We need a six-legged walking robot for the mine-clearance trials, with one arm that sweeps a detector over the ground and one that cuts the grass and sprays a mark on a find. Wheels and tracks press on too much ground, and the field crew don't want to kneel in front of anything. It works on our test field with dummy mines, on dry days, in dust and cut grass. We build one a year. Aim for 150,000 euros in parts and workshop time, without the mine sensors.

It has to search a lane 1.8 m wide, and wherever it puts a foot must have been searched first. I'd like 200 m an hour between finds, on slopes up to 10 degrees in any direction. Keep 120 mm clear under the body for stones and tufts. Aim for 120 kg. Standing, it must fit on the trailer, which is 1.6 m wide inside. One person should be able to push it along the workshop floor with the power off.

Power comes down a tether from the truck: 24 V DC, 100 A at most. When somebody hits the stop button or the tether fails, the robot must stay standing, whatever the computer is doing at that moment. The sensor group gives you a round search coil, 290 mm across and 14 high, a radar head of 170 x 120 x 32 mm that looks down through the coil, and a deep radar of 200 x 260 x 80 mm and 3.6 kg that goes under the body. The coil wants as little metal near it as you can manage.

**Design reasoning**

**A foot that carries half the robot**

The robot walks on alternating tripods, so three feet stand while three move. The middle foot of a tripod is alone on its side and bears half the weight. A first mass list gives 130 kg, more than I was asked for, and I size for that: 130 × 9.81 / 2 = 640 N. Across a 10° slope the downhill foot gets more: 640 × cos 10° + 1,280 × sin 10° × 0.45 / 1.24 = 710 N, with the centre of mass 450 mm up and the feet 1.24 m apart.

Thigh length sets the lift torque. The trailer would allow a 500 mm thigh, but then the lift needs 710 × 0.5 = 355 N m. I take 385 mm. The robot stands 1.36 m wide over its feet.

For the knee I compare a motor at the joint with a push rod from the shoulder. The foot stands 430 mm from the lift axis, so with a knee motor the lift carries 640 × 0.43 = 275 N m on the level. A rod pivoted under the lift axis and pinned 145 mm below the knee makes nearly a parallelogram with the thigh. The load then acts at about the thigh's own length: 246 N m on the level, and 710 × 0.385 = 273 N m across the slope. The rod wins, and its motor stays near the body.

The lift is a 0.64 N m brushless motor, a 16:72 belt and a size 32 strain-wave reducer of 160:1. That gives 0.64 × 4.5 × 160 × 0.7 = 322 N m, which I hold to 280 for the reducer's sake. At 3,000 rpm the leg lifts at 25°/s. A motor in line with the reducer would reach about 230 mm forward, and the arm's shoulder axis is only 180 mm ahead of the front leg's. So the motor lies back through the shoulder plates, 86 mm below the lift axis.

The rod is driven by a 12 × 10 ball screw. Its actuator gives 3.5 N m, halved by 48:24 gears: 1.75 × 2π / 0.010 × 0.88 = 970 N. With the shank near plumb the foot is 45 mm outside the knee and on level ground asks 640 × 45 / 145 = 200 N. With the knee opened to 120° it would ask about 1.4 kN, so the gait keeps loaded feet close in.

Swing needs half the slope's pull at the foot: 111 N × 0.43 m = 48 N m. The 90 W actuator gives 0.29 × 100 × 0.72 = 21 N m, so a 12:36 roller chain brings it to 60 after losses. The chain pulls 60 / 0.0546 = 1.1 kN, and 1.65 kN at the current limit.

A foot's side force also twists the thigh, which drags the rod aside and bends its screw. At 60 N m of swing the foot pushes with 140 N, 0.55 m below the thigh, so the twist is about 77 N m. A 40 × 32 carbon tube with half its plies at 45° (G taken as 19 GPa) lets the rod's pin move 1.1 mm; ordinary 0/90 plies (5 GPa) would let it move over 4 mm. So thighs and upper arms get the 45° plies.

**Two storeys, and one shoulder eight times**

The foot tips its shoulder with 640 × 0.43 = 275 N m. Two swing bearings 40 mm apart in one housing would each see 6.9 kN. I put one bearing in a lower cross beam and one in an upper beam, 289 mm apart, and the load drops to 0.95 kN, which a plain 6003 takes. That decides the frame: four beams below, four above, a box-tube spine on each level and round posts between. The amplifiers and limb boards stand in the gap.

The price and the single copy decide the processes. There are no castings or injection moulds. Beams and spines are sawn from stock 6061 sections, and each beam's bores are cut in one set-up. Deck and rack plates are laser-cut; panels and belly box are folded from 5052. Shoulder plates, forks and yokes are milled from 6061 with their seats cut together, so inside corners carry cutter radii. Pins are turned from stainless 303, loaded shafts and gears from C45; the small wrist pinion is case-hardened. Carbon tubes are bought and bonded to milled or turned ends in jigs that keep the pivots parallel. All eight limbs, arms included, share the same shoulder plates, reducer and yoke, turned over between left and right. The arms' lifts are stronger than they need to be, but the drawings and jigs are paid for once.

**Searching 1.8 m from a 1.36 m stance**

A cross rail for the head needs 1.8 − 0.29 = 1.51 m of travel. With carriage and end blocks it uses up the trailer's width. An arm folds. With a 560 mm upper arm, a 748 mm forearm and the elbow at 135°, the wrist works 1.15 m from the shoulder. The front panel stands between the arms, so the sweep is 40° inward and 60° outward. The coil then covers 1.152 × (sin 40° + sin 60°) + 0.29 = 2.03 m.

The head is white ABS, 324 mm across, vacuum-formed over a turned plug. Its floor is held by nylon screws, and the steel screws that hang it stay in the middle, over 40 mm above the coil. A 22 mm gear motor levels it with 0.8 × 77 / 18 × 0.95 = 3.25 N m. The head with half a kilogram of load, 2.6 kg hanging 0.1 m below the pin, asks 2.6 N m at most.

The other arm carries a 40 W cutter. Two blades swing on a disc and give way to stones; at 8,000 rpm their tips, 40 mm out, run at 34 m/s. A marking gun hangs beside it, fed from a bottle on the body.

A guard 48 mm wide would leave the blade tips 16 mm bare at either side. So it is 130 mm wide, and in front and at both sides it ends in a comb. The gaps of 8 mm let the grass in as the arm sweeps, and they stand 20 mm clear of the blades, so that a finger stops short of them. Five tines, about a boot's width, bear 250 N at their tips before they bend. Underneath, the blades stay open to a hand or a toe, so a lock that lets the cutter run only close to the ground has to be worked out.

So wide a guard meets the search head if the tool arm swings more than 23° inward while the head stands 17.5° outward. With both arms raised, a head at 37.5° leaves about 55 mm between them with the tool arm fully in. Lowered to the ground both arms reach about 0.94 m, and there the guard would still run 12 mm into that head. A lowered head swung fully in would also strike the guard of a tool arm that is raised at 37.5°. So before either arm swings fully in, the controller swings the other out to 60°, which leaves at least 0.2 m. No stop keeps the two arms apart, only the controller.

**Power, stop and wiring**

The tether feeds a power unit with fuses, a safety relay and a contactor. The stop button drops the relay, which opens the motor supply, the amplifiers' enable and a separate brake supply. Spring brakes on swing, lift and rod then close without the computer. The tether pulls on an eye bolt in the rear beam, not on its plug.

The leads that move with a limb run as one bundle from a clip behind the shoulder, in a free loop, to a clip on the frame. Beyond that, foot, head and tool wires run inside the tubes. Amplifiers and limb boards stand on rack plates along the spines; computer and power unit sit on top, with plugs and fuses in the open.

**Putting it together**

Links are bonded first, then each shoulder is built complete on its wheel. Beams, deck, posts and lower spine make the lower storey. The shoulders are pressed into their lower bearings through holes in the housings' backs, so the force goes through the inner ring. Chains are closed with a connecting link and tightened by jack screws. The upper spine and beams close the frame; racks, units and lower limbs follow. The display is screwed to the rear panel before that goes in, as the swing actuators would bar the way to its screws. A chain, a belt or an amplifier can be changed with the frame standing.

**Against the brief**

- Lane: met, 2.03 m at full reach. It lies 0.28 m toward the detector arm's side. Walking straight, the feet land on searched ground, but on the other side with only about 55 mm to spare. The rear foot lands there 1.7 m behind the coil, so how the controller keeps sideways drift below that has to be worked out.
- Cutting and marking: missed on the detector arm's side. The marking gun reaches 1.135 × sin 40° − 0.148 = 0.58 m from the middle, and the lane needs at least 1.8 − 0.74 = 1.06 m. It takes a longer tool arm or a sidestep over searched ground, as a wider sweep alone would end at 0.99 m; which one must be settled before release.
- Slope: missed at this weight, otherwise to be tested. At 132 kg the downhill lift needs 277 of its rated 280 N m, and the head swept out on that side adds at least 2.6 × 9.81 × 1.15 / 1.24 × 0.385 = 9; short peaks may reach 372. At 120 kg it would need 277 × 120 / 132 + 9 = 261, so the weight must come down first. The arms make the robot nose-heavy, so the feet work ahead of their shoulders. I estimate tipping at 15°; to be tested.
- Speed: to be tested. 200 m/h is 56 mm/s, or 2.5 s for a 137 mm step; raising and lowering the foot takes 1.2 s.
- Ground clearance: met, 138 mm under the castors.
- Mass: missed. The parts come to about 132 kg. Smaller arm lifts and pocketed shoulder parts must save the 12 kg and whatever the covers add; whether they can has to be worked out.
- Trailer: met, 1.39 m with the cutter's guard, which stands out past the feet.
- Pushing: missed. With the power off it rolls only if the feet were raised under power first; their brakes then hold them up. The four castors are fixed, so it rolls straight and must be dragged round. The workshop needs a lifting trolley on swivel wheels that takes the robot under its lower beams, even with the feet down; how it gets past the belly box and the castors has to be worked out.
- Supply: every drive runs on 24 V; peak draw against 100 A is to be tested.
- Stop: to be tested. The wrists have no brake and a knock can turn them.
- Kneeling: missed. The display's middle is 0.47 m above the ground and the tether socket 0.39 m. Both must move up, onto a stand on the upper spine.
- Sensors: all three fit, the deep radar in the belly box and the radar head, 208 mm over its corners, inside the coil. The coil's opening is drawn at 256 mm, which the sensor group must confirm. The aluminium bracket is 57 mm above the coil; how much it disturbs the coil is to be tested.
- Dust and grass: missed. Chains and belts run open. They must get covers, for which the front panel has to be narrower: the arms' belts almost brush it. How the covers go round the swinging shoulders and leave the jack screws within reach has to be worked out. How the cutter cuts through its comb has to be tested.
- Price: not costed, which must be done before release. Stock sections, shared shoulders and the absence of injection moulds serve it; smaller arm lifts will need drawings and jigs of their own.

One more trade-off: on the front panel a display would draw people to where the arms' lift drives sweep close past. So it sits on the rear panel, between the stop button and the tether socket. The rear legs' lift motors still swing to about 0.1 m beside it, so its keys work only while the motor supply is off. The stop button is pressed while they move, so it must go up too, clear of them.

Not yet in the model that follows:
- Covers: they hold up its release.
- Lighter arms and shoulders: they hold it up too, for the slope's sake.
- Raised display, stop button and tether socket: they hold it up as well.
- Longer tool arm, unless the sidestep is chosen: holds it up too.
- Lock for the cutter: holds it up, as the blades are open underneath.
- Trolley: can follow.

design.py (build123d, millimetres) builds the pieces and their assembly, and ends with product, the parts list, where each made piece names the folder of its shop programs. Part 1 of 5:

FILE: design.py
"""Six-legged demining robot with a detector arm and a cutter arm. The front looks toward -y."""

import math
from collections import defaultdict, namedtuple

from build123d import *


# Fits and fastenings. Every thread, the ball nuts' noses too, is set with medium thread locker
LEAD_IN = 0.5  # chamfer at every seat and shaft end
GLUE = 0.2  # on the diameter of a bonded socket or spigot; links are bonded in a jig that holds their pivots parallel
SLIP = 0.02  # off a shaft that is pushed in by hand
TIGHT = 0.02  # off an aluminium bore that holds an outer ring or a dowel, N7
SNUG = 0.005  # on a journal that holds an inner ring, k5, and off a steel bore that holds an outer one
PRESS = 0.04  # on a pin that is pressed in against its shoulder; half of it on a wrapped bush or a spring pin
DOWEL_FIT = 0.01  # on a hardened dowel, m6; it is pressed into one piece only, and the piece that comes off it is reamed wider, by DOWEL_SLIP
DOWEL_SLIP = 0.03  # on the holes of a beam, a shoulder plate or a chain wheel, which is lifted off its dowels by hand
PITCH = {2: 0.4, 3: 0.5, 4: 0.7, 5: 0.8, 6: 1.0, 8: 1.25}
CLEAR = {2: 2.4, 3: 3.4, 4: 4.5, 5: 5.5, 6: 6.6, 8: 9}
COUNTERBORE = {2: 4.3, 3: 6.5, 4: 8, 5: 10, 6: 11}
KEYS_BY_SHAFT, KEY_ANGLE = {6: (2, 1.0), 8: (2, 1.0), 12: (4, 1.8), 14: (5, 2.3)}, 135  # DIN 6885: width, depth in the hub; from the set screw
KEY_SEAT = {12: 2.5, 14: 3}  # DIN 6885: depth in the shaft
CIRCLIPS, CIRCLIP_T = {10: 9.6, 12: 11.5}, (1, 1.1)  # DIN 471: the groove by shaft; thickness, and the groove's width
NUTS = {4: (7, 3.2), 5: (8, 4.7), 8: (13, 6.8)}  # ISO 4032: across flats, height
DRILL_POINT = 140

# Frame
LEG_X, LEG_PITCH = 225, 430
LEG_ROWS = [row * LEG_PITCH for row in range(3)]
ARM_X, ARM_Y = 148, -180
STATIONS = [ARM_Y, *LEG_ROWS]
BEAM_H, BEAM_WALL, BEAM_CABLE = 30, 5, (96, 9)
LEG_BEAM_L, ARM_BEAM_L, UPPER_BEAM_L, UPPER_FRONT_L = 600, 432, 590, 404  # the upper ones end clear of the raised tubes
LOWER_BEAM_W, FRONT_BEAM_W, UPPER_BEAM_W = 80, 100, 56
LOWER_Z, UPPER_Z, RISE = 335, 620, 18  # faces of the beams' webs; the upper front beam stands higher by RISE
DECK_T, DECK_W, DECK_NOSE_W = 5, 270, 110
DECK_Y = (-230, -125, 912)  # nose, wide part
DECK_WINDOW, DECK_WINDOW_X, DECK_WINDOW_Y = (60, 130), 76, (130, 300, 560, 730)
DECK_Z = LOWER_Z + DECK_T
SPINE_W, SPINE_H, SPINE_WALL, SPINE_Y = 70, 30, 4, (-204, 884)
POST_D, POST_X, POST_THREAD = 16, 22, 16
POST_L = UPPER_Z - DECK_Z - 2 * SPINE_WALL
BEAM_DOWEL, BEAM_DOWEL_AT = 8, (25, 15)  # two a beam, fast in the deck or the upper spine: a yaw of 160 N m bears on them with 86 MPa at most
RISER = (90, 54)
PANEL_T, PANEL_R, PANEL_W, PANEL_FOOT = 2, 2, 104, 22
PANEL_FOOT_SCREW, PANEL_SCREW_X = (40, 14), 33
FRONT_PANEL_Y, FRONT_PANEL_H = ARM_Y - RISER[1] / 2, 296
REAR_PANEL_Y, REAR_PANEL_H, REAR_PANEL_W = LEG_ROWS[-1] + UPPER_BEAM_W / 2, 307, 99  # it passes between the swing actuators
FRONT_SCREW_Z, REAR_SCREW_Z = UPPER_Z + RISE / 2, UPPER_Z + 18
DISPLAY, DISPLAY_Z, DISPLAY_WALL, DISPLAY_SCREW = (102, 114, 22), 471, 3, (46, 51)
SCREEN, SCREEN_Y, KEY_STRIP, KEY_STRIP_Y, KEYS = (76, 60), 16, (76, 24), -33, 5
SOCKET_D, SOCKET_Z, DISPLAY_CABLE = 12, 441, 16
STOP_D, STOP_Z, TETHER_D, TETHER_Z = 22, 560, 24, 388
EYE_BOLT, EYE_RING, EYE_DROP = (8, 13, 20, 6), (36, 20), (BEAM_H + BEAM_WALL) / 2  # DIN 580 M8, for 1.4 kN: thread, its length, collar, its height; ring; under the rear beam's web
CASTOR_D, CASTOR_W, CASTOR_H, CASTOR_PLATE, CASTOR_HOLES, CASTOR_POST = 75, 32, 92, (72, 72, 3), (28.5, 28), 100
BELLY, BELLY_T, BELLY_Y, BELLY_POST, BELLY_POSTS = (296, 320, 120), 1.5, 435, 150, (120, 115)
BELLY_DRAIN = (-75, 14, 5)  # in the front wall: x, height, diameter
RADAR, RADAR_WINDOW, RADAR_SCREW_Y = (200, 260, 80), (170, 200), 118
MAST_Y, MAST_T, MAST_SCREW_X = -135, 20, (0, 24)
MAST_FOOT, MAST_STEP, MAST_POST, MAST_H = (-10, 47), (30, 92, 108), (-6, 8), 153
SHELF, SHELF_SCREW_Y = (-70, 7.5, 56, 10), 5
DOME_X, DOME_D, DOME_Z, DOME_BASE, DOME_SCREW = -38, 82, 52, (66, 16), 9
NIGHT_CAMERA, NIGHT_CAMERA_Z, NIGHT_SCREW_Z, NIGHT_COVER = (72, 66, 76), 114, (122, 144), 3

# Electronics between the spines
RACK, RACK_T, RACK_SCREW = (320, UPPER_Z - DECK_Z), 3, 140
BAYS = [row + LEG_PITCH / 2 for row in LEG_ROWS[:2]]
RACK_Z, RACK_SLOT, AMPLIFIER_V, BOARD_V = (DECK_Z + UPPER_Z) / 2, 78, -55, 55
AMPLIFIER, GYRO, GYRO_Y = (120, 90, 38), (50, 50, 30), 780
SIGNAL_PLUG, POWER_PLUG, ROOF_SCREW_X = (15, 24), (22, 30), 22  # keyed round plugs in their sockets: across, length
Roof = namedtuple("Roof", "size y columns pitch rows")  # across, along and up; the same rows (height, plug) of sockets on both sides
ROOF = {"Satellite receiver": Roof((70, 66, 28), 75, 1, 0, [(15, SIGNAL_PLUG)]),  # on the upper spine, where every plug and fuse is in the open
        "Radio": Roof((100, 60, 25), 163, 1, 0, [(13, SIGNAL_PLUG)]),
        "Computer": Roof((180, 170, 85), 303, 8, 20, [(36, SIGNAL_PLUG), (62, SIGNAL_PLUG)]),
        "Power unit": Roof((150, 160, 80), 553, 5, 30, [(30, POWER_PLUG), (62, SIGNAL_PLUG)]),
        "Detector unit": Roof((110, 66, 45), 692, 1, 0, [(20, SIGNAL_PLUG)]),
        "Radar unit": Roof((110, 66, 45), 784, 1, 0, [(20, SIGNAL_PLUG)])}
FUSE_CAP, FUSE_PITCH = (14, 6), 24
RACK_VENTS = {AMPLIFIER_V: (100, 70), BOARD_V: (76, 70)}  # behind each amplifier and board
EAR, EAR_T, UNIT_PANEL, PLUG = 12, 2, 1.5, (12, 10, 6)  # feet and connector panels of the bought boxes
AMPLIFIER_PLUGS = {name: (18 * k - 45, 32) for k, name in enumerate(("swing", "lift", "power", "rod", "fourth", "command"))}
BOARD_PLUGS = {"supply": (-32, -24), **{name: (14 * k - 14, -27) for k, name in enumerate(("lift brake", "rod brake", "swing brake", "valve"))},
               **{name: (12 * k - 32, 28) for k, name in enumerate(("swing angle", "lift angle", "rod travel", "wrist angle"))}, "foot force": (21, 28), "computer": (41, 0)}
BOARD, BOARD_T, BOARD_HOLES, BOARD_STANDOFF = (100, 70), 1.6, (45, 30), 10

# Paint bottle: stands on a tongue of the deck, outside the right racks, in two spring clips
BOTTLE, BOTTLE_COUPLING, BOTTLE_Y, BOTTLE_TONGUE = (56, 170), (12, 16), BAYS[0], 64
BOTTLE_BRACKET, BOTTLE_CLIP_Z = (56, 120), (DECK_Z + 30, DECK_Z + 105)
BOTTLE_CLIP, BOTTLE_CLIP_FOOT, BOTTLE_CLIP_MOUTH = (16, 0.8, 0.4), (16, 33), 120  # width, thickness, what the bottle spreads it by; the foot's width, and from it to the bottle's axis; degrees
BOTTLE_X = DECK_W / 2 + BOTTLE_CLIP_FOOT[1]

# Cable clips: on each yoke, behind each shoulder, and on the frame, with a free loop between the last two
PClip = namedtuple("PClip", "d width t screw hole reach end")  # bundle, band, thread and its hole; from the bundle's axis to the screw and to the end
BUNDLE_CLIP, LEAD_CLIP = PClip(18, 12, 1.4, 5, 5.3, 17, 23), PClip(10, 10, 1.2, 4, 4.4, 13, 18)
CLIP_BEND, CLIP_GAP = 1, 0.2  # inside the upper leg's bend; between the legs
SHOULDER_CLIP_DROP, RACK_CLIP, BEAM_CLIP, SPINE_CLIP_Y, YOKE_CLIP_POST = 36, (136, 42), (126, 23), -60, (20, 6)

# Swing joint
SWING_BEARING = (17, 35, 10)
HOUSING_BARREL, HOUSING_FLANGE, HOUSING_SCREW = (42, 8), (72, 44, 10), 28
HOUSING_SEAT_Z = HOUSING_BARREL[1] - SWING_BEARING[2]
HOUSING_ACCESS = 23  # a press sleeve of 22 passes the housing's back and bears on the inner ring
PIN_SEAT, PIN_COLLAR = (20, 12), (24, 10)
POT_D, POT_BUSH, POT_SHAFT, POT_HOLE, POT_NUT = 22, (10, 0.75, 6), (4, 17.5), 7.5, (14, 2.5)
POT_ARM, POT_ARM_FORK, POT_ARM_GRIP = (20, 0.5), (8, 14, 30), 0.15  # eye, thickness; the fork's width, where its slot begins and ends; how far the dowel spreads it
POT_DOWEL, POT_DOWEL_AT, POT_GAP = (4, 16), (24, 12), 0.5  # the gap lies between the nut and the housing
SWING_CHAIN = dict(pitch=9.525, large=36, small=12, teeth=52)  # ISO 606 06B-1; its teeth are links
ROLLER, CHAIN_PIN, CHAIN_PLATE, CHAIN_GAP = 6.35, (3.28, 13), (8.2, 1.3, 1), 5.72  # the plates: height, inner and outer thickness
SPROCKET_T, SPROCKET_SEAT, SPROCKET_FLANK, SPROCKET_HUB = 5.3, 3.35, 30, (25, 11)  # the flank rises through so many degrees
CHAIN_PHASE = 0.25
WHEEL_Z, WHEEL_T, WHEEL_D, WHEEL_SPIGOT, WHEEL_HUB = 348, 20, 110, (50, 9), (98, 15)
CHAIN_Z = WHEEL_Z + WHEEL_SPIGOT[1] - SPROCKET_T / 2
STOP_R, STOP_PIN, STOP_PIN_Z, STOP_STUD, OVERRUN = 34, (8, 28), LOWER_Z + 2, (10, 8), 2  # a pin under the wheel meets two studs on the beam, so many degrees past the range
CHAIN_WHEEL_SLOT = (9, STOP_PIN[0] + DOWEL_SLIP)  # along the radius and across it: the spigot centres the chain wheel, and the stop pin only clocks it
ARM_CHAIN_ANGLE = 122.5
STAND_D, STAND_BORE, STAND_H, STAND_SCREW, STAND_SPREAD = 70, 51, 31, 30, 75
SWING_ACTUATOR_L, SWING_SHAFT, TENSION, STAND_WASHER = 150, 12, 4, (11, 2)
STAND_HORN, JACK_ANGLE, JACK_REACH = (1, 31), 30, 11  # two jack screws, splayed clear of the chain, meet the stand's horns; from there to their posts
JACK_POST, JACK_SPIGOT, JACK_SCREW = (12, 10), (10, 4.5), (5, 20)

# Shoulder: x outward, y along the lift axis
LIFT_Z, ROD_X, ROD_Z = 535, 45, 404
PLATE_T, PLATE_GAP, PLATE_SCREW_X = 8, 48, 28
PLATE_Y = (PLATE_GAP + PLATE_T) / 2
PLATE_OUT = PLATE_GAP / 2 + PLATE_T
PLATE_LOW, PLATE_HIGH, ROD_DROP = WHEEL_Z + WHEEL_T - LIFT_Z, 60, ROD_Z - LIFT_Z
PLATE_FOOT, DRIVE_PLATE_W, SIDE_PLATE_FRONT, ROD_EAR = 44, 120, 35, 15
PLATE_WINDOW = (30, -14, ROD_DROP)
TOP_T, TOP_RIM, TOP_NOTCH = 12, 3, (20, 21)
PLATE_DOWEL, PLATE_DOWEL_X, PLATE_DOWEL_IN = (4, 16), 18, 6  # two in each edge keep the lift bearings in line

# Lift joint
LIFT_RATIO, SPLINE_D, SPLINE_W, SPLINE_PCD, SPLINE_PD, CUP_L = 160, 110, 14, 100, 81.3, 23.8
BOSS_D, BOSS_T, BOSS_BORE, BOSS_PCD, BOLTS, BOLT_D, SPLINE_BOLTS = 52, 6.8, 26, 40, 8, 8, 12  # eight M8 at 18 kN hold 430 N m by friction
SPRING_PIN, SPRING_PIN_PCD, SPRING_PIN_IN = (5, 24), 45, 10  # two of them clock flexspline, shaft and root
LIFT_STOP, LIFT_STOP_D, LIFT_OVERRUN = (62, 13), 8, 1  # a screw's head (how far along the root, diameter) stops the thigh before the yoke meets the wheel
ROOT_TAIL, TAIL_STOP_R = (58, 8, 12), 62  # the upper stop: a tail on the root (to its end's centre, radius, width) lands on a second screw's head
WAVE_BORE, WAVE_HUB, WAVE_Z = 14, (31.4, -6.2), (0.7, 13.3)
LIFT_BEARING, INPUT_BEARING, PILOT_BEARING = (55, 68, 7), (12, 24, 6), (8, 19, 6)
INPUT_FLANGE, RETAINER, RETAINER_PCD = (26.5, 1.5), (40, 23, 1.5), 32  # the flanged input bearing locates the shaft both ways
WAVE_SPRING = (18.5, 15, 1.5)  # the pilot bearing slides in its seat against it: outside, inside, fitted height
REDUCER_D, REDUCER_BARREL, REDUCER_ROOM, REDUCER_L, REDUCER_LIP = 114, 90, 84, 25, 3
SPLINE_Y = PLATE_OUT + REDUCER_L
BOSS_Y = SPLINE_Y - CUP_L
LIFT_SHAFT_D, CLAMP_RING_T = 20, 2
LIFT_SHAFT_Y = PLATE_GAP / 2 + SWING_BEARING[2]
INPUT_Y = BOSS_Y + 0.3
MOTOR_PLATE_T, MOTOR_PLATE_RECESS, MOTOR_PLATE_TAIL, SPLINE_SINK = 10, 2, 29, 5
MOTOR_PLATE_Y = SPLINE_Y + SPLINE_W - MOTOR_PLATE_RECESS
INPUT_BEARING_Y = SPLINE_Y + SPLINE_W + 0.5
PULLEY_Y, PULLEY_RIM = MOTOR_PLATE_Y + MOTOR_PLATE_T + 1, 3  # a pulley is wider than its belt by the rim
LIFT_BELT = dict(pitch=3, large=72, small=16, teeth=104)  # runs open, like the swing chains: the robot has no covers
BELT_FORM, GROOVE = (0.38, 0.9, 0.8, 1.1), (1.9, 0.35)  # land, back, half a tooth, its depth; diameter, and how far its centre lies under the rim
LEG_BELT_W, ARM_BELT_W, LEG_MOTOR_L, ARM_MOTOR_L = 15, 9, 155, 124
PULLEY_W = ARM_BELT_W + PULLEY_RIM  # what the input shaft reaches into either pulley
LIFT_TENSION = 2  # the motor's travel in its slots
MOTOR_D, MOTOR_PILOT, MOTOR_PCD, MOTOR_SHAFT, MOTOR_SINK = 52, 22, 38, 6, 4.2
MOTOR_HOLE = MOTOR_D + LIFT_TENSION + 1
FLAT = 0.5  # depth of the flat under a set screw

# Links: x along the link from its inner joint
THIGH_L, UPPER_ARM_L, SHANK_L, COLLAR_AT = 385, 560, 516, 145
BIG_TUBE, SMALL_TUBE, ROD_TUBE, BRIGHT_TUBE = (40, 36), (32, 28), (22, 18), (25, 19)
THIGH_TUBE = (BIG_TUBE[0], 32)  # stiff in torsion: a thigh that twists takes the push rod aside and bends its screw
ROOT_R, ROOT_W, ROOT_H, ROOT_L, ROOT_SEAT, ROOT_RIBS = 30, 46, 45, 90, 48, (54, 66, 78)
ARM_ROOT_L, ARM_SPIGOT, ROOT_CABLE_X, ROOT_CABLE_D = 40, 46, 33, 10
FORK, FORK_W, FORK_H, FORK_GAP, FORK_WEB, FORK_SEAT, FORK_VENT = (-89, 17), 48, 44, 34.2, -47, -50, (-62, 11)
ELBOW_BACK, FORK_CABLE = -56, 16
KNEE_PIN, KNEE_BUSH = 14, (12, 22)  # length and flange; the swing's peak tilts a knee with 116 N m, which is 31 MPa in bushes that bear 140
KNUCKLE_R, KNUCKLE_W, KNUCKLE_L, SPIGOT_L = 17, 32, 20, 40
KNUCKLE_SPIGOT, KNUCKLE_BORE, KNUCKLE_FILLET = 56, 18, 1.5  # 43 MPa at the swing's rated torque
KNUCKLE_SLOT, KNUCKLE_CABLE, TUBE_SEAT = (10, 13), 12, KNUCKLE_L + 1  # the cables pass the pin in a slot; the tube stops on the fillet
KNEE_STOP_PIN, KNEE_STOP_AT, KNEE_STOP_PLAY = (8, 45), (21, 160), 0.2  # across each fork, at that radius and angle from the link
HEEL_R, HEEL_TIP = 24.5, 18  # the pin runs in a notch between two heels of the knuckle; the upper heel's tip, in degrees
COLLAR_L, COLLAR_D, COLLAR_W, COLLAR_PAD, COLLAR_EAR, COLLAR_SCREW, COLLAR_SLIT = 26, 39, 45, 18, (16, 29), 23, 1.5
CLIPS = {14: (10, 20, 1.2), 10: (8, 16, 1)}  # DIN 6799 by pin: groove, outside, thickness

# Push rod: x along the screw from the yoke's pivot, the actuator on +y
YOKE_H, YOKE_W, YOKE_NECK, YOKE_WINDOW, YOKE_WINDOW_H = 38, PLATE_GAP - 2.2, 28, (10, 35), 28
YOKE_POT, YOKE_WING, SCREW_BEARING, CAP_T, CAP_SCREW, CAP_HOLE = 7, (37, 45), (8, 22, 11), 6, 15, 17
YOKE_L = YOKE_WING[0] + SCREW_BEARING[2]
GEAR_MODULE, DRIVE_TEETH, SCREW_TEETH, GEAR_X, GEAR_W = 1, 48, 24, 19, 9
GEAR_CENTRES = GEAR_MODULE * (DRIVE_TEETH + SCREW_TEETH) / 2
SCREW_HUB, DRIVE_HUB, GEAR_SET_Z = (16, 16.5), (18, 16), 12.7
ACTUATOR_D, ROD_ACTUATOR_L, ACTUATOR_PILOT, ACTUATOR_SCREW, ACTUATOR_SHAFT, SCREW_POT_L = 40, 100, 20, 15, 8, 30
SCREW_D, LEAD, SCREW_START, SCREW_COLLAR, SCREW_LAND = 12, 10, 14, (14, 8.5), (12, 1)  # the collar is the nut's inner stop; the land bears on the inner ring
ELBOW_SCREW_COLLAR = 23.5  # longer, so that the nut stops within the potentiometer's turns
POT_BLADE, BLADE_SLOT = (1.5, 6.5, 12), (5.4, 1.8, 5.5)  # the potentiometer's spindle ends in a blade (thickness, from, to) that floats in a slot in the screw's end
END_WASHER, END_THREAD = (14, 2), (5, 12)  # on the screw's tip: the nut's outer stop
NUT, NUT_NOSE, SLEEVE_L, SLEEVE_SPIGOT, SLEEVE_BORE = (25, 18), (18, 1, 8), 14, 24, END_WASHER[0] + 1
ROD_FORK_H, ROD_FORK_WEB, ROD_FORK_SEAT, ROD_FORK_L, CHEEK_T = 27, 44, 47, 67, 4.5  # the web clears the forearm with the elbow on its stop
PIVOT_D, ROD_FORK_GAP = 8, COLLAR_W + 2.2
LEG_ROD, ARM_ROD = (215, 232), (415, 340)  # from the nut to the collar; where the screw ends

# Foot
FOOT_FLANGE_X, FOOT_D, FOOT_FLANGE_T, FOOT_PCD, FOOT_BORE = 445, 56, 8, 40, 20
SENSOR_D, SENSOR_H = 58, 24
ANKLE_DROP, ANKLE_T, TONGUE, ANKLE_PIN, ANKLE_SWING = 28, 19, (34, 20), 10, 20
SHOE, SHOE_DEPTH, SHOE_SHOULDER, SHOE_TOP, SHOE_FLOOR, SHOE_ARCH, SOLE_T = (54, 38), 32, 10, (17, 22), 13, 6, 6

# Forearm, wrist, head and tool
COUPLING_X, COUPLING_D, COUPLING_L, COUPLING_SOCKET, COUPLING_SCREWS = 318, 38, 82, 27, (50, 72)
BRIGHT_L = 385
BLOCK_R, BLOCK_L, BLOCK_SEAT, WRIST_PIN, BLOCK_CABLE, BLOCK_NECK = 17, 54, 22, 10, (-15.5, 12), (33, 22)
NECK_SCREW_X = BLOCK_NECK[1] / 2 - BLOCK_L  # its tip bears on the bright tube
WRIST_MODULE, WRIST_TEETH, PINION_TEETH, WRIST_GEAR_W, WRIST_GEAR_SCREW = 0.6, 77, 18, 5, 10
WRIST_BOSS, GEAR_SINK, SADDLE_Y = (33, 1.9), 1.8, BLOCK_R + 1  # the gear's boss keeps its teeth 0.9 off the saddle's wall, and its face 0.1 off a bush's flange
WRIST_GEAR_Y = BLOCK_R + WRIST_BOSS[1]
WRIST_MOTOR_AT = WRIST_MODULE * (WRIST_TEETH + PINION_TEETH) / 2 * math.sqrt(0.5)  # ahead of the pin, and as far below it
WRIST_MOTOR_D, WRIST_MOTOR_L, WRIST_MOTOR_SHAFT, PINION_HUB, PINION_PIN, PINION_PIN_Z = 22, (32, 15), 6, (9, 11), (2, 8), 8  # lengths of gearhead and motor
WRIST_MOTOR_PILOT, WRIST_MOTOR_PCD, WRIST_POT, WRIST_POT_SCREW, WRIST_POT_SINK = 12, 17, (28, 14, 6), 11.5, 2.2
CHEEK, CHEEK_Y, CHEEK_SCREWS, WRIST_DROP, WRIST_PLATE_T = (30, 8), 29, (-10, 3), 32, 8
CHEEK_TOP, CHEEK_RELIEF = 14, (8, -7, -14)  # the front edge steps back to that x, between those heights, so that the motor passes
SADDLE_W, SADDLE_WALL, SADDLE_FRONT, SADDLE_TOE, SADDLE_SCREW = 14, 3, 14.5, (23.5, 6), (20, 3.5)
HEAD_PLATE, TOOL_PLATE, WRIST_PLATE_W, HEAD_SQUARE, HEAD_CABLE = (-36, 44), (-52, 60), 76, 50, (-14, 13)
HEAD_TOP_D, HEAD_D, HEAD_BEVEL, HEAD_H, HEAD_DRAFT, HEAD_EDGE = 176, 324, 49, 78, 3, 8
HEAD_WALL, HEAD_FLOOR_T, DOUBLER = 2.7, 4, (150, 6)
HEAD_FLOOR_Z, HEAD_RING, FLOOR_PCD, FLOOR_SCREWS = 3 - HEAD_H, (317, 296, 6), 306, 8  # the rim stands below the screws' heads
COIL, ANTENNA, SENSOR_PLUG = (290, 256, 14), (170, 120, 32), (8, 6)
TOOL_BOX, TOOL_X, TOOL_WALL, TOOL_ENDS, TOOL_SCREW, COVER_T = (56, 44, 125), 32, 3, (10, 8), (52, 14), 1.5
CUTTER_MOTOR, CUTTER_SCREW, CUTTER_SHAFT = (36, 57), 12.5, 6
GUARD_T, GUARD_W, GUARD_BACK, GUARD_H, GUARD_LIP = 3, 130, -42, 78, 22  # the lip is a skid, 8 below the blade's screws
COMB_GAP, COMB_PITCH, COMB_L = 8, 16, 45  # in front and at both sides, 20 clear of the blades
SPINDLE_BEARING, SPINDLE_BEARING_Z, SPINDLE_FLOAT = (10, 22, 6), (-58, -18), 0.2  # heights in the spindle count from the tool housing's underside
QUILL_D, QUILL_FLANGE, QUILL_PCD, QUILL_PILOT, CUTTER_SINK = 26, (42, 4), 35, 1.5, 5
ARBOR_DISC, ARBOR_Z, ARBOR_SHOULDER, ARBOR_SOCKET = (44, 4), (-66, 1), 13, (7, 7)
ARBOR_ACCESS = 6  # four holes in the disc let the quill's screws and their driver through
ARBOR_PIN, ARBOR_PIN_Z, ARBOR_SLOT, CUTTER_SHAFT_L = (2.5, 10), -1.5, (2.55, 5), 13  # a pin across the motor's shaft drives the arbor's slot, and passes no side load
BLADE, BLADE_T, BLADE_BEVEL, BLADE_PIVOT = (-6, 23, 14), 1.5, 25, 17  # root and tip from its pivot, width; two swing on the disc and give way to stones
BLADE_SCREW = (6, 2, 4, 10, 2.5)  # shoulder, its length, thread, head, its height
MARKER_X, VALVE_CABLE, CUTTER_CABLE, CUTTER_CABLE_Z = -15, (-38, 10), (-38, -13), -28  # the jet passes midway between the blade and the guard's lip
SLEEVE, CUTTER_SLEEVE, HEAD_SLEEVE = (5, 3, 18), (7, 4.6, 8), (HEAD_CABLE[1], 10, 16)  # grommets: hole, bore, length

Limb = namedtuple("Limb", "name x y hand heading lift knee")
LEGS = [Limb(f"{side} {row} leg", hand * LEG_X, y, hand, 90 - 90 * hand, 2.5, 92.5)
        for row, y in zip(("front", "middle", "rear"), LEG_ROWS) for side, hand in (("right", 1), ("left", -1))]
HEAD_ARM = Limb("head arm", -ARM_X, ARM_Y, -1, -107.5, 42, 80.5)
TOOL_ARM = Limb("tool arm", ARM_X, ARM_Y, 1, -52.5, 46, 74)
FOREARM_L = {HEAD_ARM: 748, TOOL_ARM: 717}  # the bright tube slides in its coupling
WRIST_TILT = {HEAD_ARM: 7, TOOL_ARM: 0}
LIMBS = [HEAD_ARM, TOOL_ARM, *LEGS]
LEG_SWING, LEG_LIFT, LEG_KNEE = (-35, 35), (-30, 35), (60, 120)
ARM_SWEEP, ARM_LIFT, ARM_ELBOW, WRIST_RANGE = (-40, 60), (-10, 48), (45, 135), (-5, 85)  # the wrist counts from the line of the forearm
KNEE_STOPS, ELBOW_STOPS = (56, 122), (44, 136)  # lift and rod both turn a knee; its own stops keep the linkage from its dead centres, and the controller keeps inside them

LOW = (Align.CENTER, Align.CENTER, Align.MIN)
HIGH = (Align.CENTER, Align.CENTER, Align.MAX)
X, Y, Z = Vector(1, 0, 0), Vector(0, 1, 0), Vector(0, 0, 1)


# Features that many pieces share

def ring(d, count, z=0, first=0):
    """Points on a bolt circle about z."""
    angles = [math.radians(first + 360 * k / count) for k in range(count)]
    return [(d / 2 * math.cos(a), d / 2 * math.sin(a), z) for a in angles]


def corners(x, y, z=0):
    return [(sx * x, sy * y, z) for sx in (-1, 1) for sy in (-1, 1)]


def drill(spots, way, d, depth):
    with Locations(*[Plane(p, z_dir=way) for p in spots]):
        Cylinder(d / 2, depth, align=LOW, mode=Mode.SUBTRACT)


def blind(spots, way, d, depth):
    """A drilled hole that ends in the drill's point."""
    drill(spots, way, d, depth)
    with Locations(*[Plane(Vector(p) + way * depth, z_dir=way) for p in spots]):
        Cone(d / 2, 0, d / 2 / math.tan(math.radians(DRILL_POINT / 2)), align=LOW, mode=Mode.SUBTRACT)


def tap(spots, way, d, depth):
    """A blind thread, drilled three pitches deeper."""
    blind(spots, way, d - PITCH[d], depth + 3 * PITCH[d])
    drill(spots, way, d, depth)


def seat(spots, way, d, depth):
    """A bore with a lead-in."""
    drill(spots, way, d, depth)
    with Locations(*[Plane(p, z_dir=way) for p in spots]):
        Cone(d / 2 + LEAD_IN, d / 2, LEAD_IN, align=LOW, mode=Mode.SUBTRACT)


def spigot(x, way, d, length):
    """A round end that enters a tube or a bore, with its lead-in."""
    with Locations(Plane(x, z_dir=way)):
        Cylinder(d / 2, length - LEAD_IN, align=LOW)
    with Locations(Plane(Vector(x) + way * (length - LEAD_IN), z_dir=way)):
        Cone(d / 2, d / 2 - LEAD_IN, LEAD_IN, align=LOW)


def cross_hole(d, z, length):
    """For a spring pin through a shaft and its hub."""
    drill([(-length / 2, 0, z)], X, d, length)


def pot_hole(z):
    """The hole in a shaft's end, into which the knurled spindle of a potentiometer is pushed from below."""
    blind([(0, 0, z)], Z, POT_SHAFT[0], POT_HOLE)


def flat(d, z0, z1):
    """The flat on the +x side of a shaft."""
    with Locations((d / 2 - FLAT, 0, z0)):
        Box(2, d, z1 - z0, align=(Align.MIN, Align.CENTER, Align.MIN), mode=Mode.SUBTRACT)


def keyway(d, z0, z1, angle=0):
    """In a hub's bore, on the +x side unless it is turned."""
    width, depth = KEYS_BY_SHAFT[d]
    with Locations(Location((0, 0, z0), angle)):
        Box(d / 2 + depth, width, z1 - z0, align=(Align.MIN, Align.CENTER, Align.MIN), mode=Mode.SUBTRACT)


def section(outside, inside=(), start=0, edge=LEAD_IN):
    """Half the section of a round piece, from steps (diameter, z where it ends); outer corners are chamfered."""
    def wall(steps):
        starts = [start, *(z for _, z in steps)]
        return [p for (d, z), z0 in zip(steps, starts) for p in ((d / 2, z0), (d / 2, z))]
    points = wall(outside) + wall(inside or [(0, outside[-1][1])])[::-1]
    outline = []
    for a, b, c in zip(points[-1:] + points, points, points[1:] + points[:1]):
        u, v = Vector(b) - Vector(a), Vector(c) - Vector(b)
        size = min(edge, u.length / 2.5, v.length / 2.5)
        if u.cross(v).Z > 0 and b[0] > 0 and size > 0.15:
            outline += [Vector(b) - u.normalized() * size, Vector(b) + v.normalized() * size]
        else:
            outline.append(Vector(b))
    with BuildSketch(Plane.XZ) as half:
        Polygon(*outline, align=None)
    return half.sketch


def outline(points, plane=Plane.XY):
    """A flat shape through corners (x, y) or rounded corners (x, y, radius)."""
    with BuildSketch(plane) as shape:
        Polygon(*[p[:2] for p in points], align=None)
        for p in points:
            if len(p) > 2:
                fillet(shape.vertices().sort_by_distance(p[:2])[0], p[2])
    return shape.sketch


def mirrored(half):
    """The corners of an outline that is symmetric about its second axis."""
    return half + [(-p[0], *p[1:]) for p in half[::-1]]


def gear_outline(module, teeth):
    """Involute teeth at 20 degrees with 0.08 of backlash; one tooth lies on +x."""
    r, pressure = module * teeth / 2, math.radians(20)
    base, root, tip = r * math.cos(pressure), r - 1.25 * module, r + module
    def half(radius):
        roll = math.acos(min(base / radius, 1))
        return (math.pi * module / 2 - 0.08) / (2 * r) + math.tan(pressure) - pressure - math.tan(roll) + roll
    def at(radius, angle):
        return radius * math.cos(angle), radius * math.sin(angle)
    flank, step = (root, (root + tip) / 2, tip), 2 * math.pi / teeth
    edges = []
    for a in (k * step for k in range(teeth)):
        edges += [Edge.make_three_point_arc(*[at(q, a - half(q)) for q in flank]), Edge.make_line(at(tip, a - half(tip)), at(tip, a + half(tip))),
                  Edge.make_three_point_arc(*[at(q, a + half(q)) for q in flank[::-1]]), Edge.make_line(at(root, a + half(root)), at(root, a + step - half(root)))]
    with BuildSketch() as gear:
        add(Face(Wire(edges)))
    return gear.sketch


def pitch_radius(belt, pulley):
    return belt[pulley] * belt["pitch"] / (2 * math.pi)


def rim_radius(belt, pulley):
    return pitch_radius(belt, pulley) - BELT_FORM[0]


def centres(belt):
    """The distance between the pulleys at which the belt is taut."""
    r1, r2, c = pitch_radius(belt, "large"), pitch_radius(belt, "small"), 100
    for _ in range(30):
        a = math.asin((r1 - r2) / c)
        c = (belt["pitch"] * belt["teeth"] - math.pi * (r1 + r2) - 2 * a * (r1 - r2)) / (2 * math.cos(a))
    return c


def pulley_outline(belt, pulley):
    d, under = GROOVE
    with BuildSketch() as rim:
        Circle(rim_radius(belt, pulley))
        with PolarLocations(rim_radius(belt, pulley) - under, belt[pulley]):
            Circle(d / 2, mode=Mode.SUBTRACT)
    return rim.sketch


def sprocket_outline(size, phase):
    """Each flank is an arc about the next roller; the first seat lies at that part of a pitch from +x."""
    teeth = SWING_CHAIN[size]
    seats = [Vector(p) for p in ring(2 * pitch_radius(SWING_CHAIN, size), teeth, first=phase * 360 / teeth)]
    angles, edges = [math.radians(SPROCKET_FLANK * k / 2) for k in range(3)], []
    for before, a, b in zip(seats[-1:] + seats, seats, seats[1:] + seats[:1]):
        along, out, flank = (b - a).normalized(), (a + b).normalized(), (b - a).length - SPROCKET_SEAT
        rise, fall = [[centre + (way * math.cos(t) + out * math.sin(t)) * flank for t in angles] for centre, way in ((b, -along), (a, along))]
        edges += [Edge.make_three_point_arc(a + (before - a).normalized() * SPROCKET_SEAT, a - a.normalized() * SPROCKET_SEAT, rise[0]),
                  Edge.make_three_point_arc(*rise), Edge.make_line(rise[-1], fall[-1]), Edge.make_three_point_arc(*fall[::-1])]
    with BuildSketch() as sprocket:
        add(Face(Wire(edges)))
    return sprocket.sketch


def run_angle(belt):
    """Of the straight runs, against the line of the centres."""
    return math.asin((pitch_radius(belt, "large") - pitch_radius(belt, "small")) / centres(belt))


def polar(r, degrees):
    return ring(2 * r, 1, first=degrees)[0]


SWING_CENTRES, LIFT_CENTRES = centres(SWING_CHAIN), centres(LIFT_BELT)
STAND_HOLES = [polar(STAND_SCREW, 180 + k * STAND_SPREAD) for k in (-1, 0, 1)]
WRIST_MOTOR_HOLES = ring(WRIST_MOTOR_PCD, 4, first=-45)[:3]
PLATE_DOWELS = corners(PLATE_DOWEL_X, PLATE_Y)
LIFT_STOP_AT = Vector(LIFT_STOP[0], -(ROOT_H + LIFT_STOP[1]) / 2).rotate(Axis.Z, LEG_LIFT[0] - LIFT_OVERRUN)
TAIL_FLANK = math.acos((ROOT_R - ROOT_TAIL[1]) / ROOT_TAIL[0])  # from the tail's middle to where its flanks leave the hub
TAIL_LEAD = math.degrees(TAIL_FLANK - math.acos((ROOT_R + LIFT_STOP[1] / 2) / TAIL_STOP_R))
LEG_TOP_STOP, ARM_TOP_STOP = [Vector(polar(TAIL_STOP_R, 180 + span[1] + LIFT_OVERRUN + TAIL_LEAD)) for span in (LEG_LIFT, ARM_LIFT)]
JACKS = [Pos(STAND_HORN[0], s * STAND_HORN[1]) * Rot(0, 0, s * JACK_ANGLE) for s in (-1, 1)]  # on the stand's horns, with x along the jack screw
ACTUATOR_HOLES = ring(2 * ACTUATOR_SCREW, 4, first=-90)[:3]


def swing_actuator_place(limb):
    """On the deck, with x toward the shoulder that it drives."""
    away = 180 if limb in LEGS else ARM_CHAIN_ANGLE
    return Pos(limb.x, limb.y, DECK_Z) * Rot(0, 0, away if limb.hand > 0 else 180 - away) * Pos(SWING_CENTRES, 0) * Rot(0, 0, 180)


def tension_slots(limbs):
    """The slots in which the stands of these limbs' swing actuators slide."""
    with BuildSketch() as slots:
        with Locations(*[Pos(0, 0, -DECK_Z) * swing_actuator_place(limb) * Pos(p) for limb in limbs for p in STAND_HOLES]):
            SlotCenterToCenter(TENSION, CLEAR[5])
    return slots.sketch


def stop_spots(limb):
    """The two studs that end a limb's swing, about its axis."""
    beyond = OVERRUN + 2 * math.degrees(math.asin((STOP_PIN[0] + STOP_STUD[0]) / 4 / STOP_R))
    middle, (low, high) = (limb.heading, LEG_SWING) if limb in LEGS else (-90, ARM_SWEEP)
    return [polar(STOP_R, middle + limb.hand * angle) for angle in (low - beyond, high + beyond)]


def beam_dowels(y=0, turned=False):
    """On a diagonal, which is the other one in a piece that is fitted upside down."""
    return [(s * BEAM_DOWEL_AT[0], y + (-s if turned else s) * BEAM_DOWEL_AT[1], 0) for s in (-1, 1)]


def spline_bolts(z=0):
    return ring(SPLINE_PCD, SPLINE_BOLTS, z, 180 / SPLINE_BOLTS)


def boss_bolts(z=0):
    return ring(BOSS_PCD, BOLTS, z, 180 / BOLTS)


# Frame

def make_beam(length, width, axis_x, upper=False, legs=False):
    """A channel along x; its web's outer face is z = 0 and looks toward the shoulders."""
    with BuildPart() as beam:
        Box(length, width, BEAM_H, align=HIGH)
        with Locations((0, 0, -BEAM_WALL)):
            Box(length, width - 2 * BEAM_WALL, BEAM_H, align=HIGH, mode=Mode.SUBTRACT)
        for x in (-axis_x, axis_x):
            drill([(x, 0, 0)], -Z, HOUSING_BARREL[0], BEAM_WALL)
            drill([(x + s * HOUSING_SCREW, 0, 0) for s in (-1, 1)], -Z, 5, BEAM_WALL)
            if legs and not upper:
                drill([(x + dx, dy, 0) for dx, dy, _ in corners(*CASTOR_HOLES)], -Z, 5, BEAM_WALL)
        drill([(s * POST_X, 0, 0) for s in (-1, 1)], -Z, CLEAR[6], BEAM_WALL)
        drill(beam_dowels(turned=upper), -Z, BEAM_DOWEL + DOWEL_SLIP, BEAM_WALL)
        if not upper:
            drill([(limb.x + x, y, 0) for limb in (LEGS if legs else LIMBS)[:2] for x, y, _ in stop_spots(limb)], -Z, 6, BEAM_WALL)
        if upper:  # cable ways
            drill([(s * BEAM_CABLE[0], 0, 0) for s in (-1, 1)], -Z, BEAM_CABLE[1], BEAM_WALL)
        elif legs:
            extrude(tension_slots(LEGS[:2]), amount=-BEAM_WALL, mode=Mode.SUBTRACT)
            drill([(0, width / 2, -EYE_DROP)], -Y, CLEAR[EYE_BOLT[0]], BEAM_WALL)
        if upper and legs:  # threads for the rear panel
            drill([(s * PANEL_SCREW_X, -width / 2, UPPER_Z - REAR_SCREW_Z) for s in (-1, 1)], Y, 4, BEAM_WALL)
        elif upper:
            drill([(s * BEAM_CLIP[0], -width / 2, -BEAM_CLIP[1]) for s in (-1, 1)], Y, BUNDLE_CLIP.screw, BEAM_WALL)
    return beam.part


def make_lower_beam():
    return make_beam(LEG_BEAM_L, LOWER_BEAM_W, LEG_X, legs=True)


def make_lower_front_beam():
    return make_beam(ARM_BEAM_L, FRONT_BEAM_W, ARM_X)


def make_upper_beam():
    return make_beam(UPPER_BEAM_L, UPPER_BEAM_W, LEG_X, upper=True, legs=True)


def make_upper_front_beam():
    return make_beam(UPPER_FRONT_L, UPPER_BEAM_W, ARM_X, upper=True)


POST_SPOTS = [(s * POST_X, y, 0) for y in STATIONS for s in (-1, 1)]
PANEL_FOOT_SPOTS = [(s * PANEL_FOOT_SCREW[0], y, 0) for s in (-1, 1) for y in (FRONT_PANEL_Y - PANEL_FOOT_SCREW[1], REAR_PANEL_Y + PANEL_FOOT_SCREW[1])]
BRACKET_FOOT_X = BOTTLE_BRACKET[0] / 2 - (PANEL_W / 2 - PANEL_FOOT_SCREW[0])
BELLY_SPOTS = [(x, BELLY_Y + y, 0) for x, y, _ in corners(*BELLY_POSTS)]


def make_deck():
    nose, front, back = DECK_Y
    edge, tip = DECK_W / 2, BOTTLE_X + BOTTLE[0] / 2
    half = [(DECK_NOSE_W / 2, nose, 3), (DECK_NOSE_W / 2, front, 8), (edge, front, 8), (edge, back, 8)]
    tongue = [(x, BOTTLE_Y + s * BOTTLE_TONGUE / 2, r) for x, s, r in ((edge, -1, 8), (tip, -1, 24), (tip, 1, 24), (edge, 1, 8))]
    with BuildPart() as deck:
        extrude(outline(half[:3] + tongue + mirrored(half)[3:]), amount=DECK_T, dir=Z)
        with BuildSketch():
            with Locations(*[(s * DECK_WINDOW_X, y) for s in (-1, 1) for y in DECK_WINDOW_Y]):
                RectangleRounded(*DECK_WINDOW, 10)
        extrude(amount=DECK_T, mode=Mode.SUBTRACT)
        extrude(tension_slots(LIMBS), amount=DECK_T, mode=Mode.SUBTRACT)
        drill([(swing_actuator_place(limb) * jack * Pos(JACK_REACH, 0, -DECK_Z)).position for limb in LIMBS for jack in JACKS], Z, JACK_SPIGOT[0], DECK_T)
        drill(POST_SPOTS, Z, CLEAR[6], DECK_T)
        drill([p for y in STATIONS for p in beam_dowels(y)], Z, BEAM_DOWEL - TIGHT, DECK_T)
        drill(PANEL_FOOT_SPOTS + [(edge - PANEL_FOOT_SCREW[1], BOTTLE_Y + s * BRACKET_FOOT_X, 0) for s in (-1, 1)], Z, 4, DECK_T)
        drill(BELLY_SPOTS, Z, 5, DECK_T)
    return deck.part


def ears(unit, y):
    """Where the two feet of a bought box stand on a spine."""
    return [y + s * (unit[0] + EAR) / 2 for s in (-1, 1)]


def roof_feet(unit):
    """The four screws of a box on the upper spine, about its middle."""
    return corners(ROOF_SCREW_X, (unit.size[1] + EAR) / 2)


def make_spine(upper):
    """Box tube along y. z = 0 is the wall toward the beams; the posts pass the other wall and bear on this one."""
    with BuildPart() as spine:
        with BuildSketch(Plane.XZ.offset(-SPINE_Y[0])):
            with Locations((0, SPINE_H / 2)):
                Rectangle(SPINE_W, SPINE_H)
                Rectangle(SPINE_W - 2 * SPINE_WALL, SPINE_H - 2 * SPINE_WALL, mode=Mode.SUBTRACT)
        extrude(amount=SPINE_Y[0] - SPINE_Y[1])
        drill(POST_SPOTS, Z, CLEAR[6], SPINE_WALL)
        drill([(x, y, SPINE_H) for x, y, _ in POST_SPOTS], -Z, POST_D + 0.2, SPINE_WALL)
        for s in (-1, 1):
            drill([(s * SPINE_W / 2, bay + t * RACK_SCREW, SPINE_H / 2) for bay in BAYS for t in (-1, 1)], -s * X, 4, SPINE_WALL)
        if upper:
            drill([p for y in STATIONS for p in beam_dowels(y, turned=True)], Z, BEAM_DOWEL - TIGHT, SPINE_WALL)
            drill([(-x, MAST_Y, 0) for x in MAST_SCREW_X], Z, CLEAR[5], SPINE_WALL)
            drill([(-x, MAST_Y, SPINE_H) for x in MAST_SCREW_X], -Z, COUNTERBORE[5], SPINE_WALL)
            drill([(x, unit.y + y, 0) for unit in ROOF.values() for x, y, _ in roof_feet(unit)], Z, 4, SPINE_WALL)
            for s in (-1, 1):
                drill([(s * SPINE_W / 2, SPINE_CLIP_Y, SPINE_H / 2)], -s * X, BUNDLE_CLIP.screw, SPINE_WALL)
        else:
            drill([(0, y, SPINE_H) for y in ears(GYRO, GYRO_Y)], -Z, 4, SPINE_WALL)
    return spine.part


def make_lower_spine():
    return make_spine(upper=False)


def make_upper_spine():
    return make_spine(upper=True)


def make_post():
    with BuildPart() as post:
        revolve(section([(POST_D, POST_L)]), Axis.Z)
        tap([(0, 0, 0)], Z, 6, POST_THREAD)
        tap([(0, 0, POST_L)], -Z, 6, POST_THREAD)
    return post.part


def make_riser():
    with BuildPart() as riser:
        Box(*RISER, RISE, align=LOW)
        drill([(s * POST_X, 0, 0) for s in (-1, 1)], Z, CLEAR[6], RISE)
        drill(beam_dowels(), Z, BEAM_DOWEL + DOWEL_SLIP, RISE)
        tap([(s * PANEL_SCREW_X, -RISER[1] / 2, RISE / 2) for s in (-1, 1)], Y, 4, 10)
    return riser.part


FRONT_PANEL_HOLES = [(0, FRONT_SCREW_Z, CLEAR[4], 2 * PANEL_SCREW_X), (0, SOCKET_Z, SOCKET_D + 0.3)]
REAR_PANEL_HOLES = [*[(s * PANEL_SCREW_X, REAR_SCREW_Z, CLEAR[4]) for s in (-1, 1)], (0, STOP_Z, STOP_D + 0.3), (0, TETHER_Z, TETHER_D + 0.3), (0, DISPLAY_Z, DISPLAY_CABLE),
                    *[(x, DISPLAY_Z + z, CLEAR[3]) for x, z, _ in corners(*DISPLAY_SCREW)]]
BOTTLE_BRACKET_HOLES = [(0, z, CLEAR[4]) for z in BOTTLE_CLIP_Z]

def panel_openings(holes):
    """Each is (x, height above the floor, diameter); a slot adds its length."""
    with BuildSketch() as openings:
        for x, z, d, *slot in holes:
            with Locations((x, z - DECK_Z)):
                if slot:
                    SlotCenterToCenter(*slot, d)
                else:
                    Circle(d / 2)
    return openings.sketch


def make_panel(height, holes, width=PANEL_W, foot_x=PANEL_FOOT_SCREW[0]):
    """An upright sheet whose back is y = 0, with a foot folded toward -y."""
    corner = PANEL_R + PANEL_T
    with BuildPart() as panel:
        extrude(outline([(0, 0, corner), (0, height), (-PANEL_T, height), (-PANEL_T, PANEL_T, PANEL_R), (-PANEL_FOOT, PANEL_T), (-PANEL_FOOT, 0)], Plane.YZ),
                amount=width / 2, both=True)
        extrude(Plane.XZ * panel_openings(holes), amount=PANEL_T, dir=-Y, mode=Mode.SUBTRACT)
        drill([(s * foot_x, -PANEL_FOOT_SCREW[1], 0) for s in (-1, 1)], Z, CLEAR[4], PANEL_T)
    return panel.part


def make_front_panel():
    return make_panel(FRONT_PANEL_H, FRONT_PANEL_HOLES)


def make_rear_panel():
    return make_panel(REAR_PANEL_H, REAR_PANEL_HOLES, REAR_PANEL_W)


def make_bottle_bracket():
    return make_panel(BOTTLE_BRACKET[1], BOTTLE_BRACKET_HOLES, BOTTLE_BRACKET[0], BRACKET_FOOT_X)


def make_display_housing():
    """Open at z = 0, toward the panel."""
    w, h, depth = DISPLAY
    x, y, boss_x, boss_y = w / 2 - DISPLAY_WALL, h / 2 - DISPLAY_WALL, DISPLAY_SCREW[0] - 5, DISPLAY_SCREW[1] - 5
    quarter = [(boss_x, y, 3.5), (boss_x, boss_y, 3), (x, boss_y, 3.5)]
    with BuildPart() as housing:
        with BuildSketch():
            RectangleRounded(w, h, 3)
        extrude(amount=depth)
        extrude(outline(mirrored([(p[0], -p[1], p[2]) for p in quarter] + quarter[::-1])), amount=depth - DISPLAY_WALL, dir=Z, mode=Mode.SUBTRACT)
        with BuildSketch():
            for size, at in ((SCREEN, SCREEN_Y), (KEY_STRIP, KEY_STRIP_Y)):
                with Locations((0, at)):
                    RectangleRounded(*size, 2.5)
        extrude(amount=depth, mode=Mode.SUBTRACT)
        tap(corners(*DISPLAY_SCREW), Z, 3, 8)
    return housing.part


def make_rack_plate():
    with BuildPart() as rack:
        with BuildSketch():
            RectangleRounded(*RACK, 4)
            for v, size in RACK_VENTS.items():
                with Locations((-RACK_SLOT, v), (RACK_SLOT, v)):
                    RectangleRounded(*size, 8, mode=Mode.SUBTRACT)
        extrude(amount=RACK_T)
        drill(corners(RACK_SCREW, (RACK[1] - SPINE_H) / 2), Z, CLEAR[4], RACK_T)
        drill([(s * RACK_CLIP[0], RACK_CLIP[1], 0) for s in (-1, 1)], Z, CLEAR[BUNDLE_CLIP.screw], RACK_T)
        for u in (-RACK_SLOT, RACK_SLOT):
            drill([(x, AMPLIFIER_V, 0) for x in ears(AMPLIFIER, u)], Z, 3, RACK_T)
            drill([(u + x, BOARD_V + y, 0) for x, y, _ in corners(*BOARD_HOLES)], Z, 3, RACK_T)
    return rack.part


def make_limb_board():
    with BuildPart() as board:
        Box(*BOARD, BOARD_T, align=LOW)
        drill(corners(*BOARD_HOLES), Z, 3.2, BOARD_T)
    return board.part


def make_belly_box():
    """A folded tray; the radar looks down through the window in its floor."""
    w, l, h = BELLY
    t = BELLY_T
    with BuildPart() as box:
        for plane, span, length in ((Plane.XZ, w, l), (Plane.YZ, l, w)):
            extrude(outline(mirrored([(span / 2, 0, 2 * t), (span / 2, h), (span / 2 - t, h)]), plane) -
                    outline(mirrored([(span / 2 - t, t, t), (span / 2 - t, h)]), plane), amount=length / 2 - 2 * t, both=True)
        with BuildSketch():
            RectangleRounded(*RADAR_WINDOW, 10)
        extrude(amount=t, mode=Mode.SUBTRACT)
        drill([*corners(*BELLY_POSTS), (0, -RADAR_SCREW_Y, 0), (0, RADAR_SCREW_Y, 0)], Z, CLEAR[5], t)
        drill([(BELLY_DRAIN[0], -l / 2, BELLY_DRAIN[1])], Y, BELLY_DRAIN[2], t)
    return box.part


def make_mast():
    (left, right), (step_x, low, high), (post_left, post_right) = MAST_FOOT, MAST_STEP, MAST_POST
    with BuildPart() as mast:
        extrude(outline([(left, 0), (right, 0), (right, low), (step_x, low, 4.5), (step_x, high), (post_right, high, 4.5), (post_right, MAST_H),
                         (post_left, MAST_H), (post_left, high + 5, 4.5), (left, high)], Plane.XZ), amount=MAST_T / 2, both=True)
        tap([(x, 0, 0) for x in MAST_SCREW_X], Z, 5, 12)
        tap([(sum(MAST_POST) / 2, s * SHELF_SCREW_Y, MAST_H) for s in (-1, 1)], -Z, 4, 8)
        drill([(post_left, 0, z) for z in NIGHT_SCREW_Z], X, CLEAR[4], post_right - post_left)
    return mast.part


def make_camera_shelf():
    left, right, width, t = SHELF
    with BuildPart() as shelf:
        with Locations(((left + right) / 2, 0)):
            Box(right - left, width, t, align=LOW)
        drill([(sum(MAST_POST) / 2, s * SHELF_SCREW_Y, 0) for s in (-1, 1)], Z, CLEAR[4], t)
        drill([(DOME_X + s * DOME_SCREW, 0, 0) for s in (-1, 1)], Z, CLEAR[4], t)
    return shelf.part


# Shoulder

def make_pivot_housing():
    """Carries a 6003 bearing and, on its back, the dowel for a potentiometer's arm. The flange seats on z = 0."""
    length, width, t = HOUSING_FLANGE
    with BuildPart() as housing:
        with BuildSketch():
            SlotOverall(length, width)
        extrude(amount=-t)
        spigot((0, 0, 0), Z, HOUSING_BARREL[0] - SLIP, HOUSING_BARREL[1])
        seat([(0, 0, HOUSING_BARREL[1])], -Z, SWING_BEARING[1] - TIGHT, SWING_BEARING[2])
        drill([(0, 0, HOUSING_SEAT_Z)], -Z, 27, 1.5)
        drill([(0, 0, 0)], -Z, HOUSING_ACCESS, t)
        drill([(*POT_DOWEL_AT, 0)], -Z, POT_DOWEL[0] - TIGHT, t)
        drill([(s * HOUSING_SCREW, 0, 0) for s in (-1, 1)], -Z, CLEAR[5], t)
    return housing.part


def make_pot_arm():
    """Keeps a potentiometer, which rides on its own spindle, from turning: the fork grips a dowel without play, slides along it and bends."""
    (eye, t), (width, start, end) = POT_ARM, POT_ARM_FORK
    slot = POT_DOWEL[0] - POT_ARM_GRIP
    with BuildPart() as arm:
        with BuildSketch() as shape:
            Circle(eye / 2)
            Rectangle(end, width, align=(Align.MIN, Align.CENTER))
            fillet([v for v in shape.vertices() if 0 < v.X < eye / 2], 4)
            Circle(POT_BUSH[0] / 2 + 0.15, mode=Mode.SUBTRACT)
            with Locations((end, 0)):
                SlotOverall(2 * (end - start), slot, mode=Mode.SUBTRACT)
        extrude(amount=t)
    return arm.part


def make_swing_pin(extra=0):
    """The journal starts at z = 0; the far end is pressed into the wheel or the top plate."""
    journal, collar = SWING_BEARING[2], SWING_BEARING[2] + PIN_COLLAR[1] + extra
    with BuildPart() as pin:
        revolve(section([(SWING_BEARING[0] + SNUG, journal), (PIN_COLLAR[0], collar), (PIN_SEAT[0] + PRESS, collar + PIN_SEAT[1])]), Axis.Z)
        pot_hole(0)
    return pin.part


def make_long_swing_pin():
    return make_swing_pin(RISE)


def make_swing_wheel():
    """The round plate on which a shoulder stands; the chain wheel sits on the spigot under it."""
    with BuildPart() as wheel:
        with Locations((0, 0, WHEEL_T)):
            Cylinder(WHEEL_D / 2, WHEEL_T - WHEEL_HUB[1], align=HIGH)
            Cylinder(WHEEL_HUB[0] / 2, WHEEL_T - WHEEL_SPIGOT[1], align=HIGH)
        spigot((0, 0, WHEEL_SPIGOT[1]), -Z, WHEEL_SPIGOT[0] - 2 * SLIP, WHEEL_SPIGOT[1])
        seat([(0, 0, 0)], Z, PIN_SEAT[0], WHEEL_T)
        drill(corners(PLATE_SCREW_X, PLATE_Y), Z, CLEAR[5], WHEEL_T)
        drill(PLATE_DOWELS, Z, PLATE_DOWEL[0] - TIGHT, WHEEL_T)
        drill([(STOP_R, 0, 0)], Z, STOP_PIN[0] - TIGHT, WHEEL_T)
    return wheel.part


def make_actuator_stand():
    """A C round the small sprocket; its mouth toward +x flares with the chain's runs, and its horns are square to the jack screws."""
    a = run_angle(SWING_CHAIN)
    lip = Vector(-math.sin(a), math.cos(a)) * STAND_BORE / 2
    mouth = [lip, lip + Vector(math.cos(a), math.sin(a)) * STAND_D]
    with BuildPart() as stand:
        with BuildSketch():
            Circle(STAND_D / 2)
            Circle(STAND_BORE / 2, mode=Mode.SUBTRACT)
            Polygon(*[(p.X, -p.Y) for p in mouth], *mouth[::-1], align=None, mode=Mode.SUBTRACT)
            with Locations(*JACKS):
                Rectangle(STAND_D / 2, STAND_D / 4, align=(Align.MIN, Align.CENTER), mode=Mode.SUBTRACT)
        extrude(amount=STAND_H)
        drill(STAND_HOLES, Z, CLEAR[5], STAND_H)
    return stand.part


def make_jack_post():
    """Pressed into the deck, on which z = 0 stands; the jack screw lies along x."""
    d, h = JACK_POST
    with BuildPart() as post:
        revolve(section([(JACK_SPIGOT[0] + PRESS, 0), JACK_POST], start=-JACK_SPIGOT[1]), Axis.Z)
        drill([(-d / 2, 0, h / 2)], X, JACK_SCREW[0], d)
    return post.part


def shoulder_plate_holes():
    """What both plates of a shoulder have. The lift axis is the origin, y is up."""
    drill([(0, -LIFT_CENTRES, -PLATE_T / 2)], Z, MOTOR_HOLE, PLATE_T)
    drill([(*PLATE_WINDOW[1:], -PLATE_T / 2)], Z, PLATE_WINDOW[0], PLATE_T)
    drill([(ROD_X, ROD_DROP, -PLATE_T / 2)], Z, PIVOT_D + 2, PLATE_T)
    for edge, way in ((PLATE_LOW, Y), (PLATE_HIGH, -Y)):
        tap([(s * PLATE_SCREW_X, edge, 0) for s in (-1, 1)], way, 5, 15)
        blind([(s * PLATE_DOWEL_X, edge, 0) for s in (-1, 1)], way, PLATE_DOWEL[0] + DOWEL_SLIP, PLATE_DOWEL_IN + 1.5)


def make_drive_plate():
    half = DRIVE_PLATE_W / 2
    with BuildPart() as plate:
        extrude(outline(mirrored([(PLATE_FOOT, PLATE_LOW), (half, ROD_DROP - ROD_EAR, 8), (half, PLATE_HIGH - 18, 8), (half - 18, PLATE_HIGH)])), amount=PLATE_T / 2, both=True)
        drill([(0, 0, -PLATE_T / 2)], Z, REDUCER_BARREL, PLATE_T)
        drill(spline_bolts(-PLATE_T / 2), Z, 5, PLATE_T)
        drill([at - Z * PLATE_T / 2 for at in (LIFT_STOP_AT, LEG_TOP_STOP, ARM_TOP_STOP)], Z, LIFT_STOP_D, PLATE_T)
        shoulder_plate_holes()
    return plate.part


def make_side_plate():
    front, ear = SIDE_PLATE_FRONT, ROD_X + ROD_EAR
    with BuildPart() as plate:
        extrude(outline([(-PLATE_FOOT, PLATE_LOW), (front, PLATE_LOW), (front, ROD_DROP - ROD_EAR, 5.5), (ear, ROD_DROP - ROD_EAR, ROD_EAR - 0.5), (ear, ROD_DROP + ROD_EAR, ROD_EAR - 0.5),
                         (front, ROD_DROP + ROD_EAR, 5.5), (front, PLATE_HIGH), (-PLATE_FOOT, PLATE_HIGH)]), amount=PLATE_T / 2, both=True)
        drill([(0, 0, -PLATE_T / 2)], Z, HOUSING_BARREL[0], PLATE_T)
        drill([(0, s * HOUSING_SCREW, -PLATE_T / 2) for s in (-1, 1)], Z, 5, PLATE_T)
        tap([(-PLATE_FOOT, -SHOULDER_CLIP_DROP, 0)], X, BUNDLE_CLIP.screw, 11)
        shoulder_plate_holes()
    return plate.part
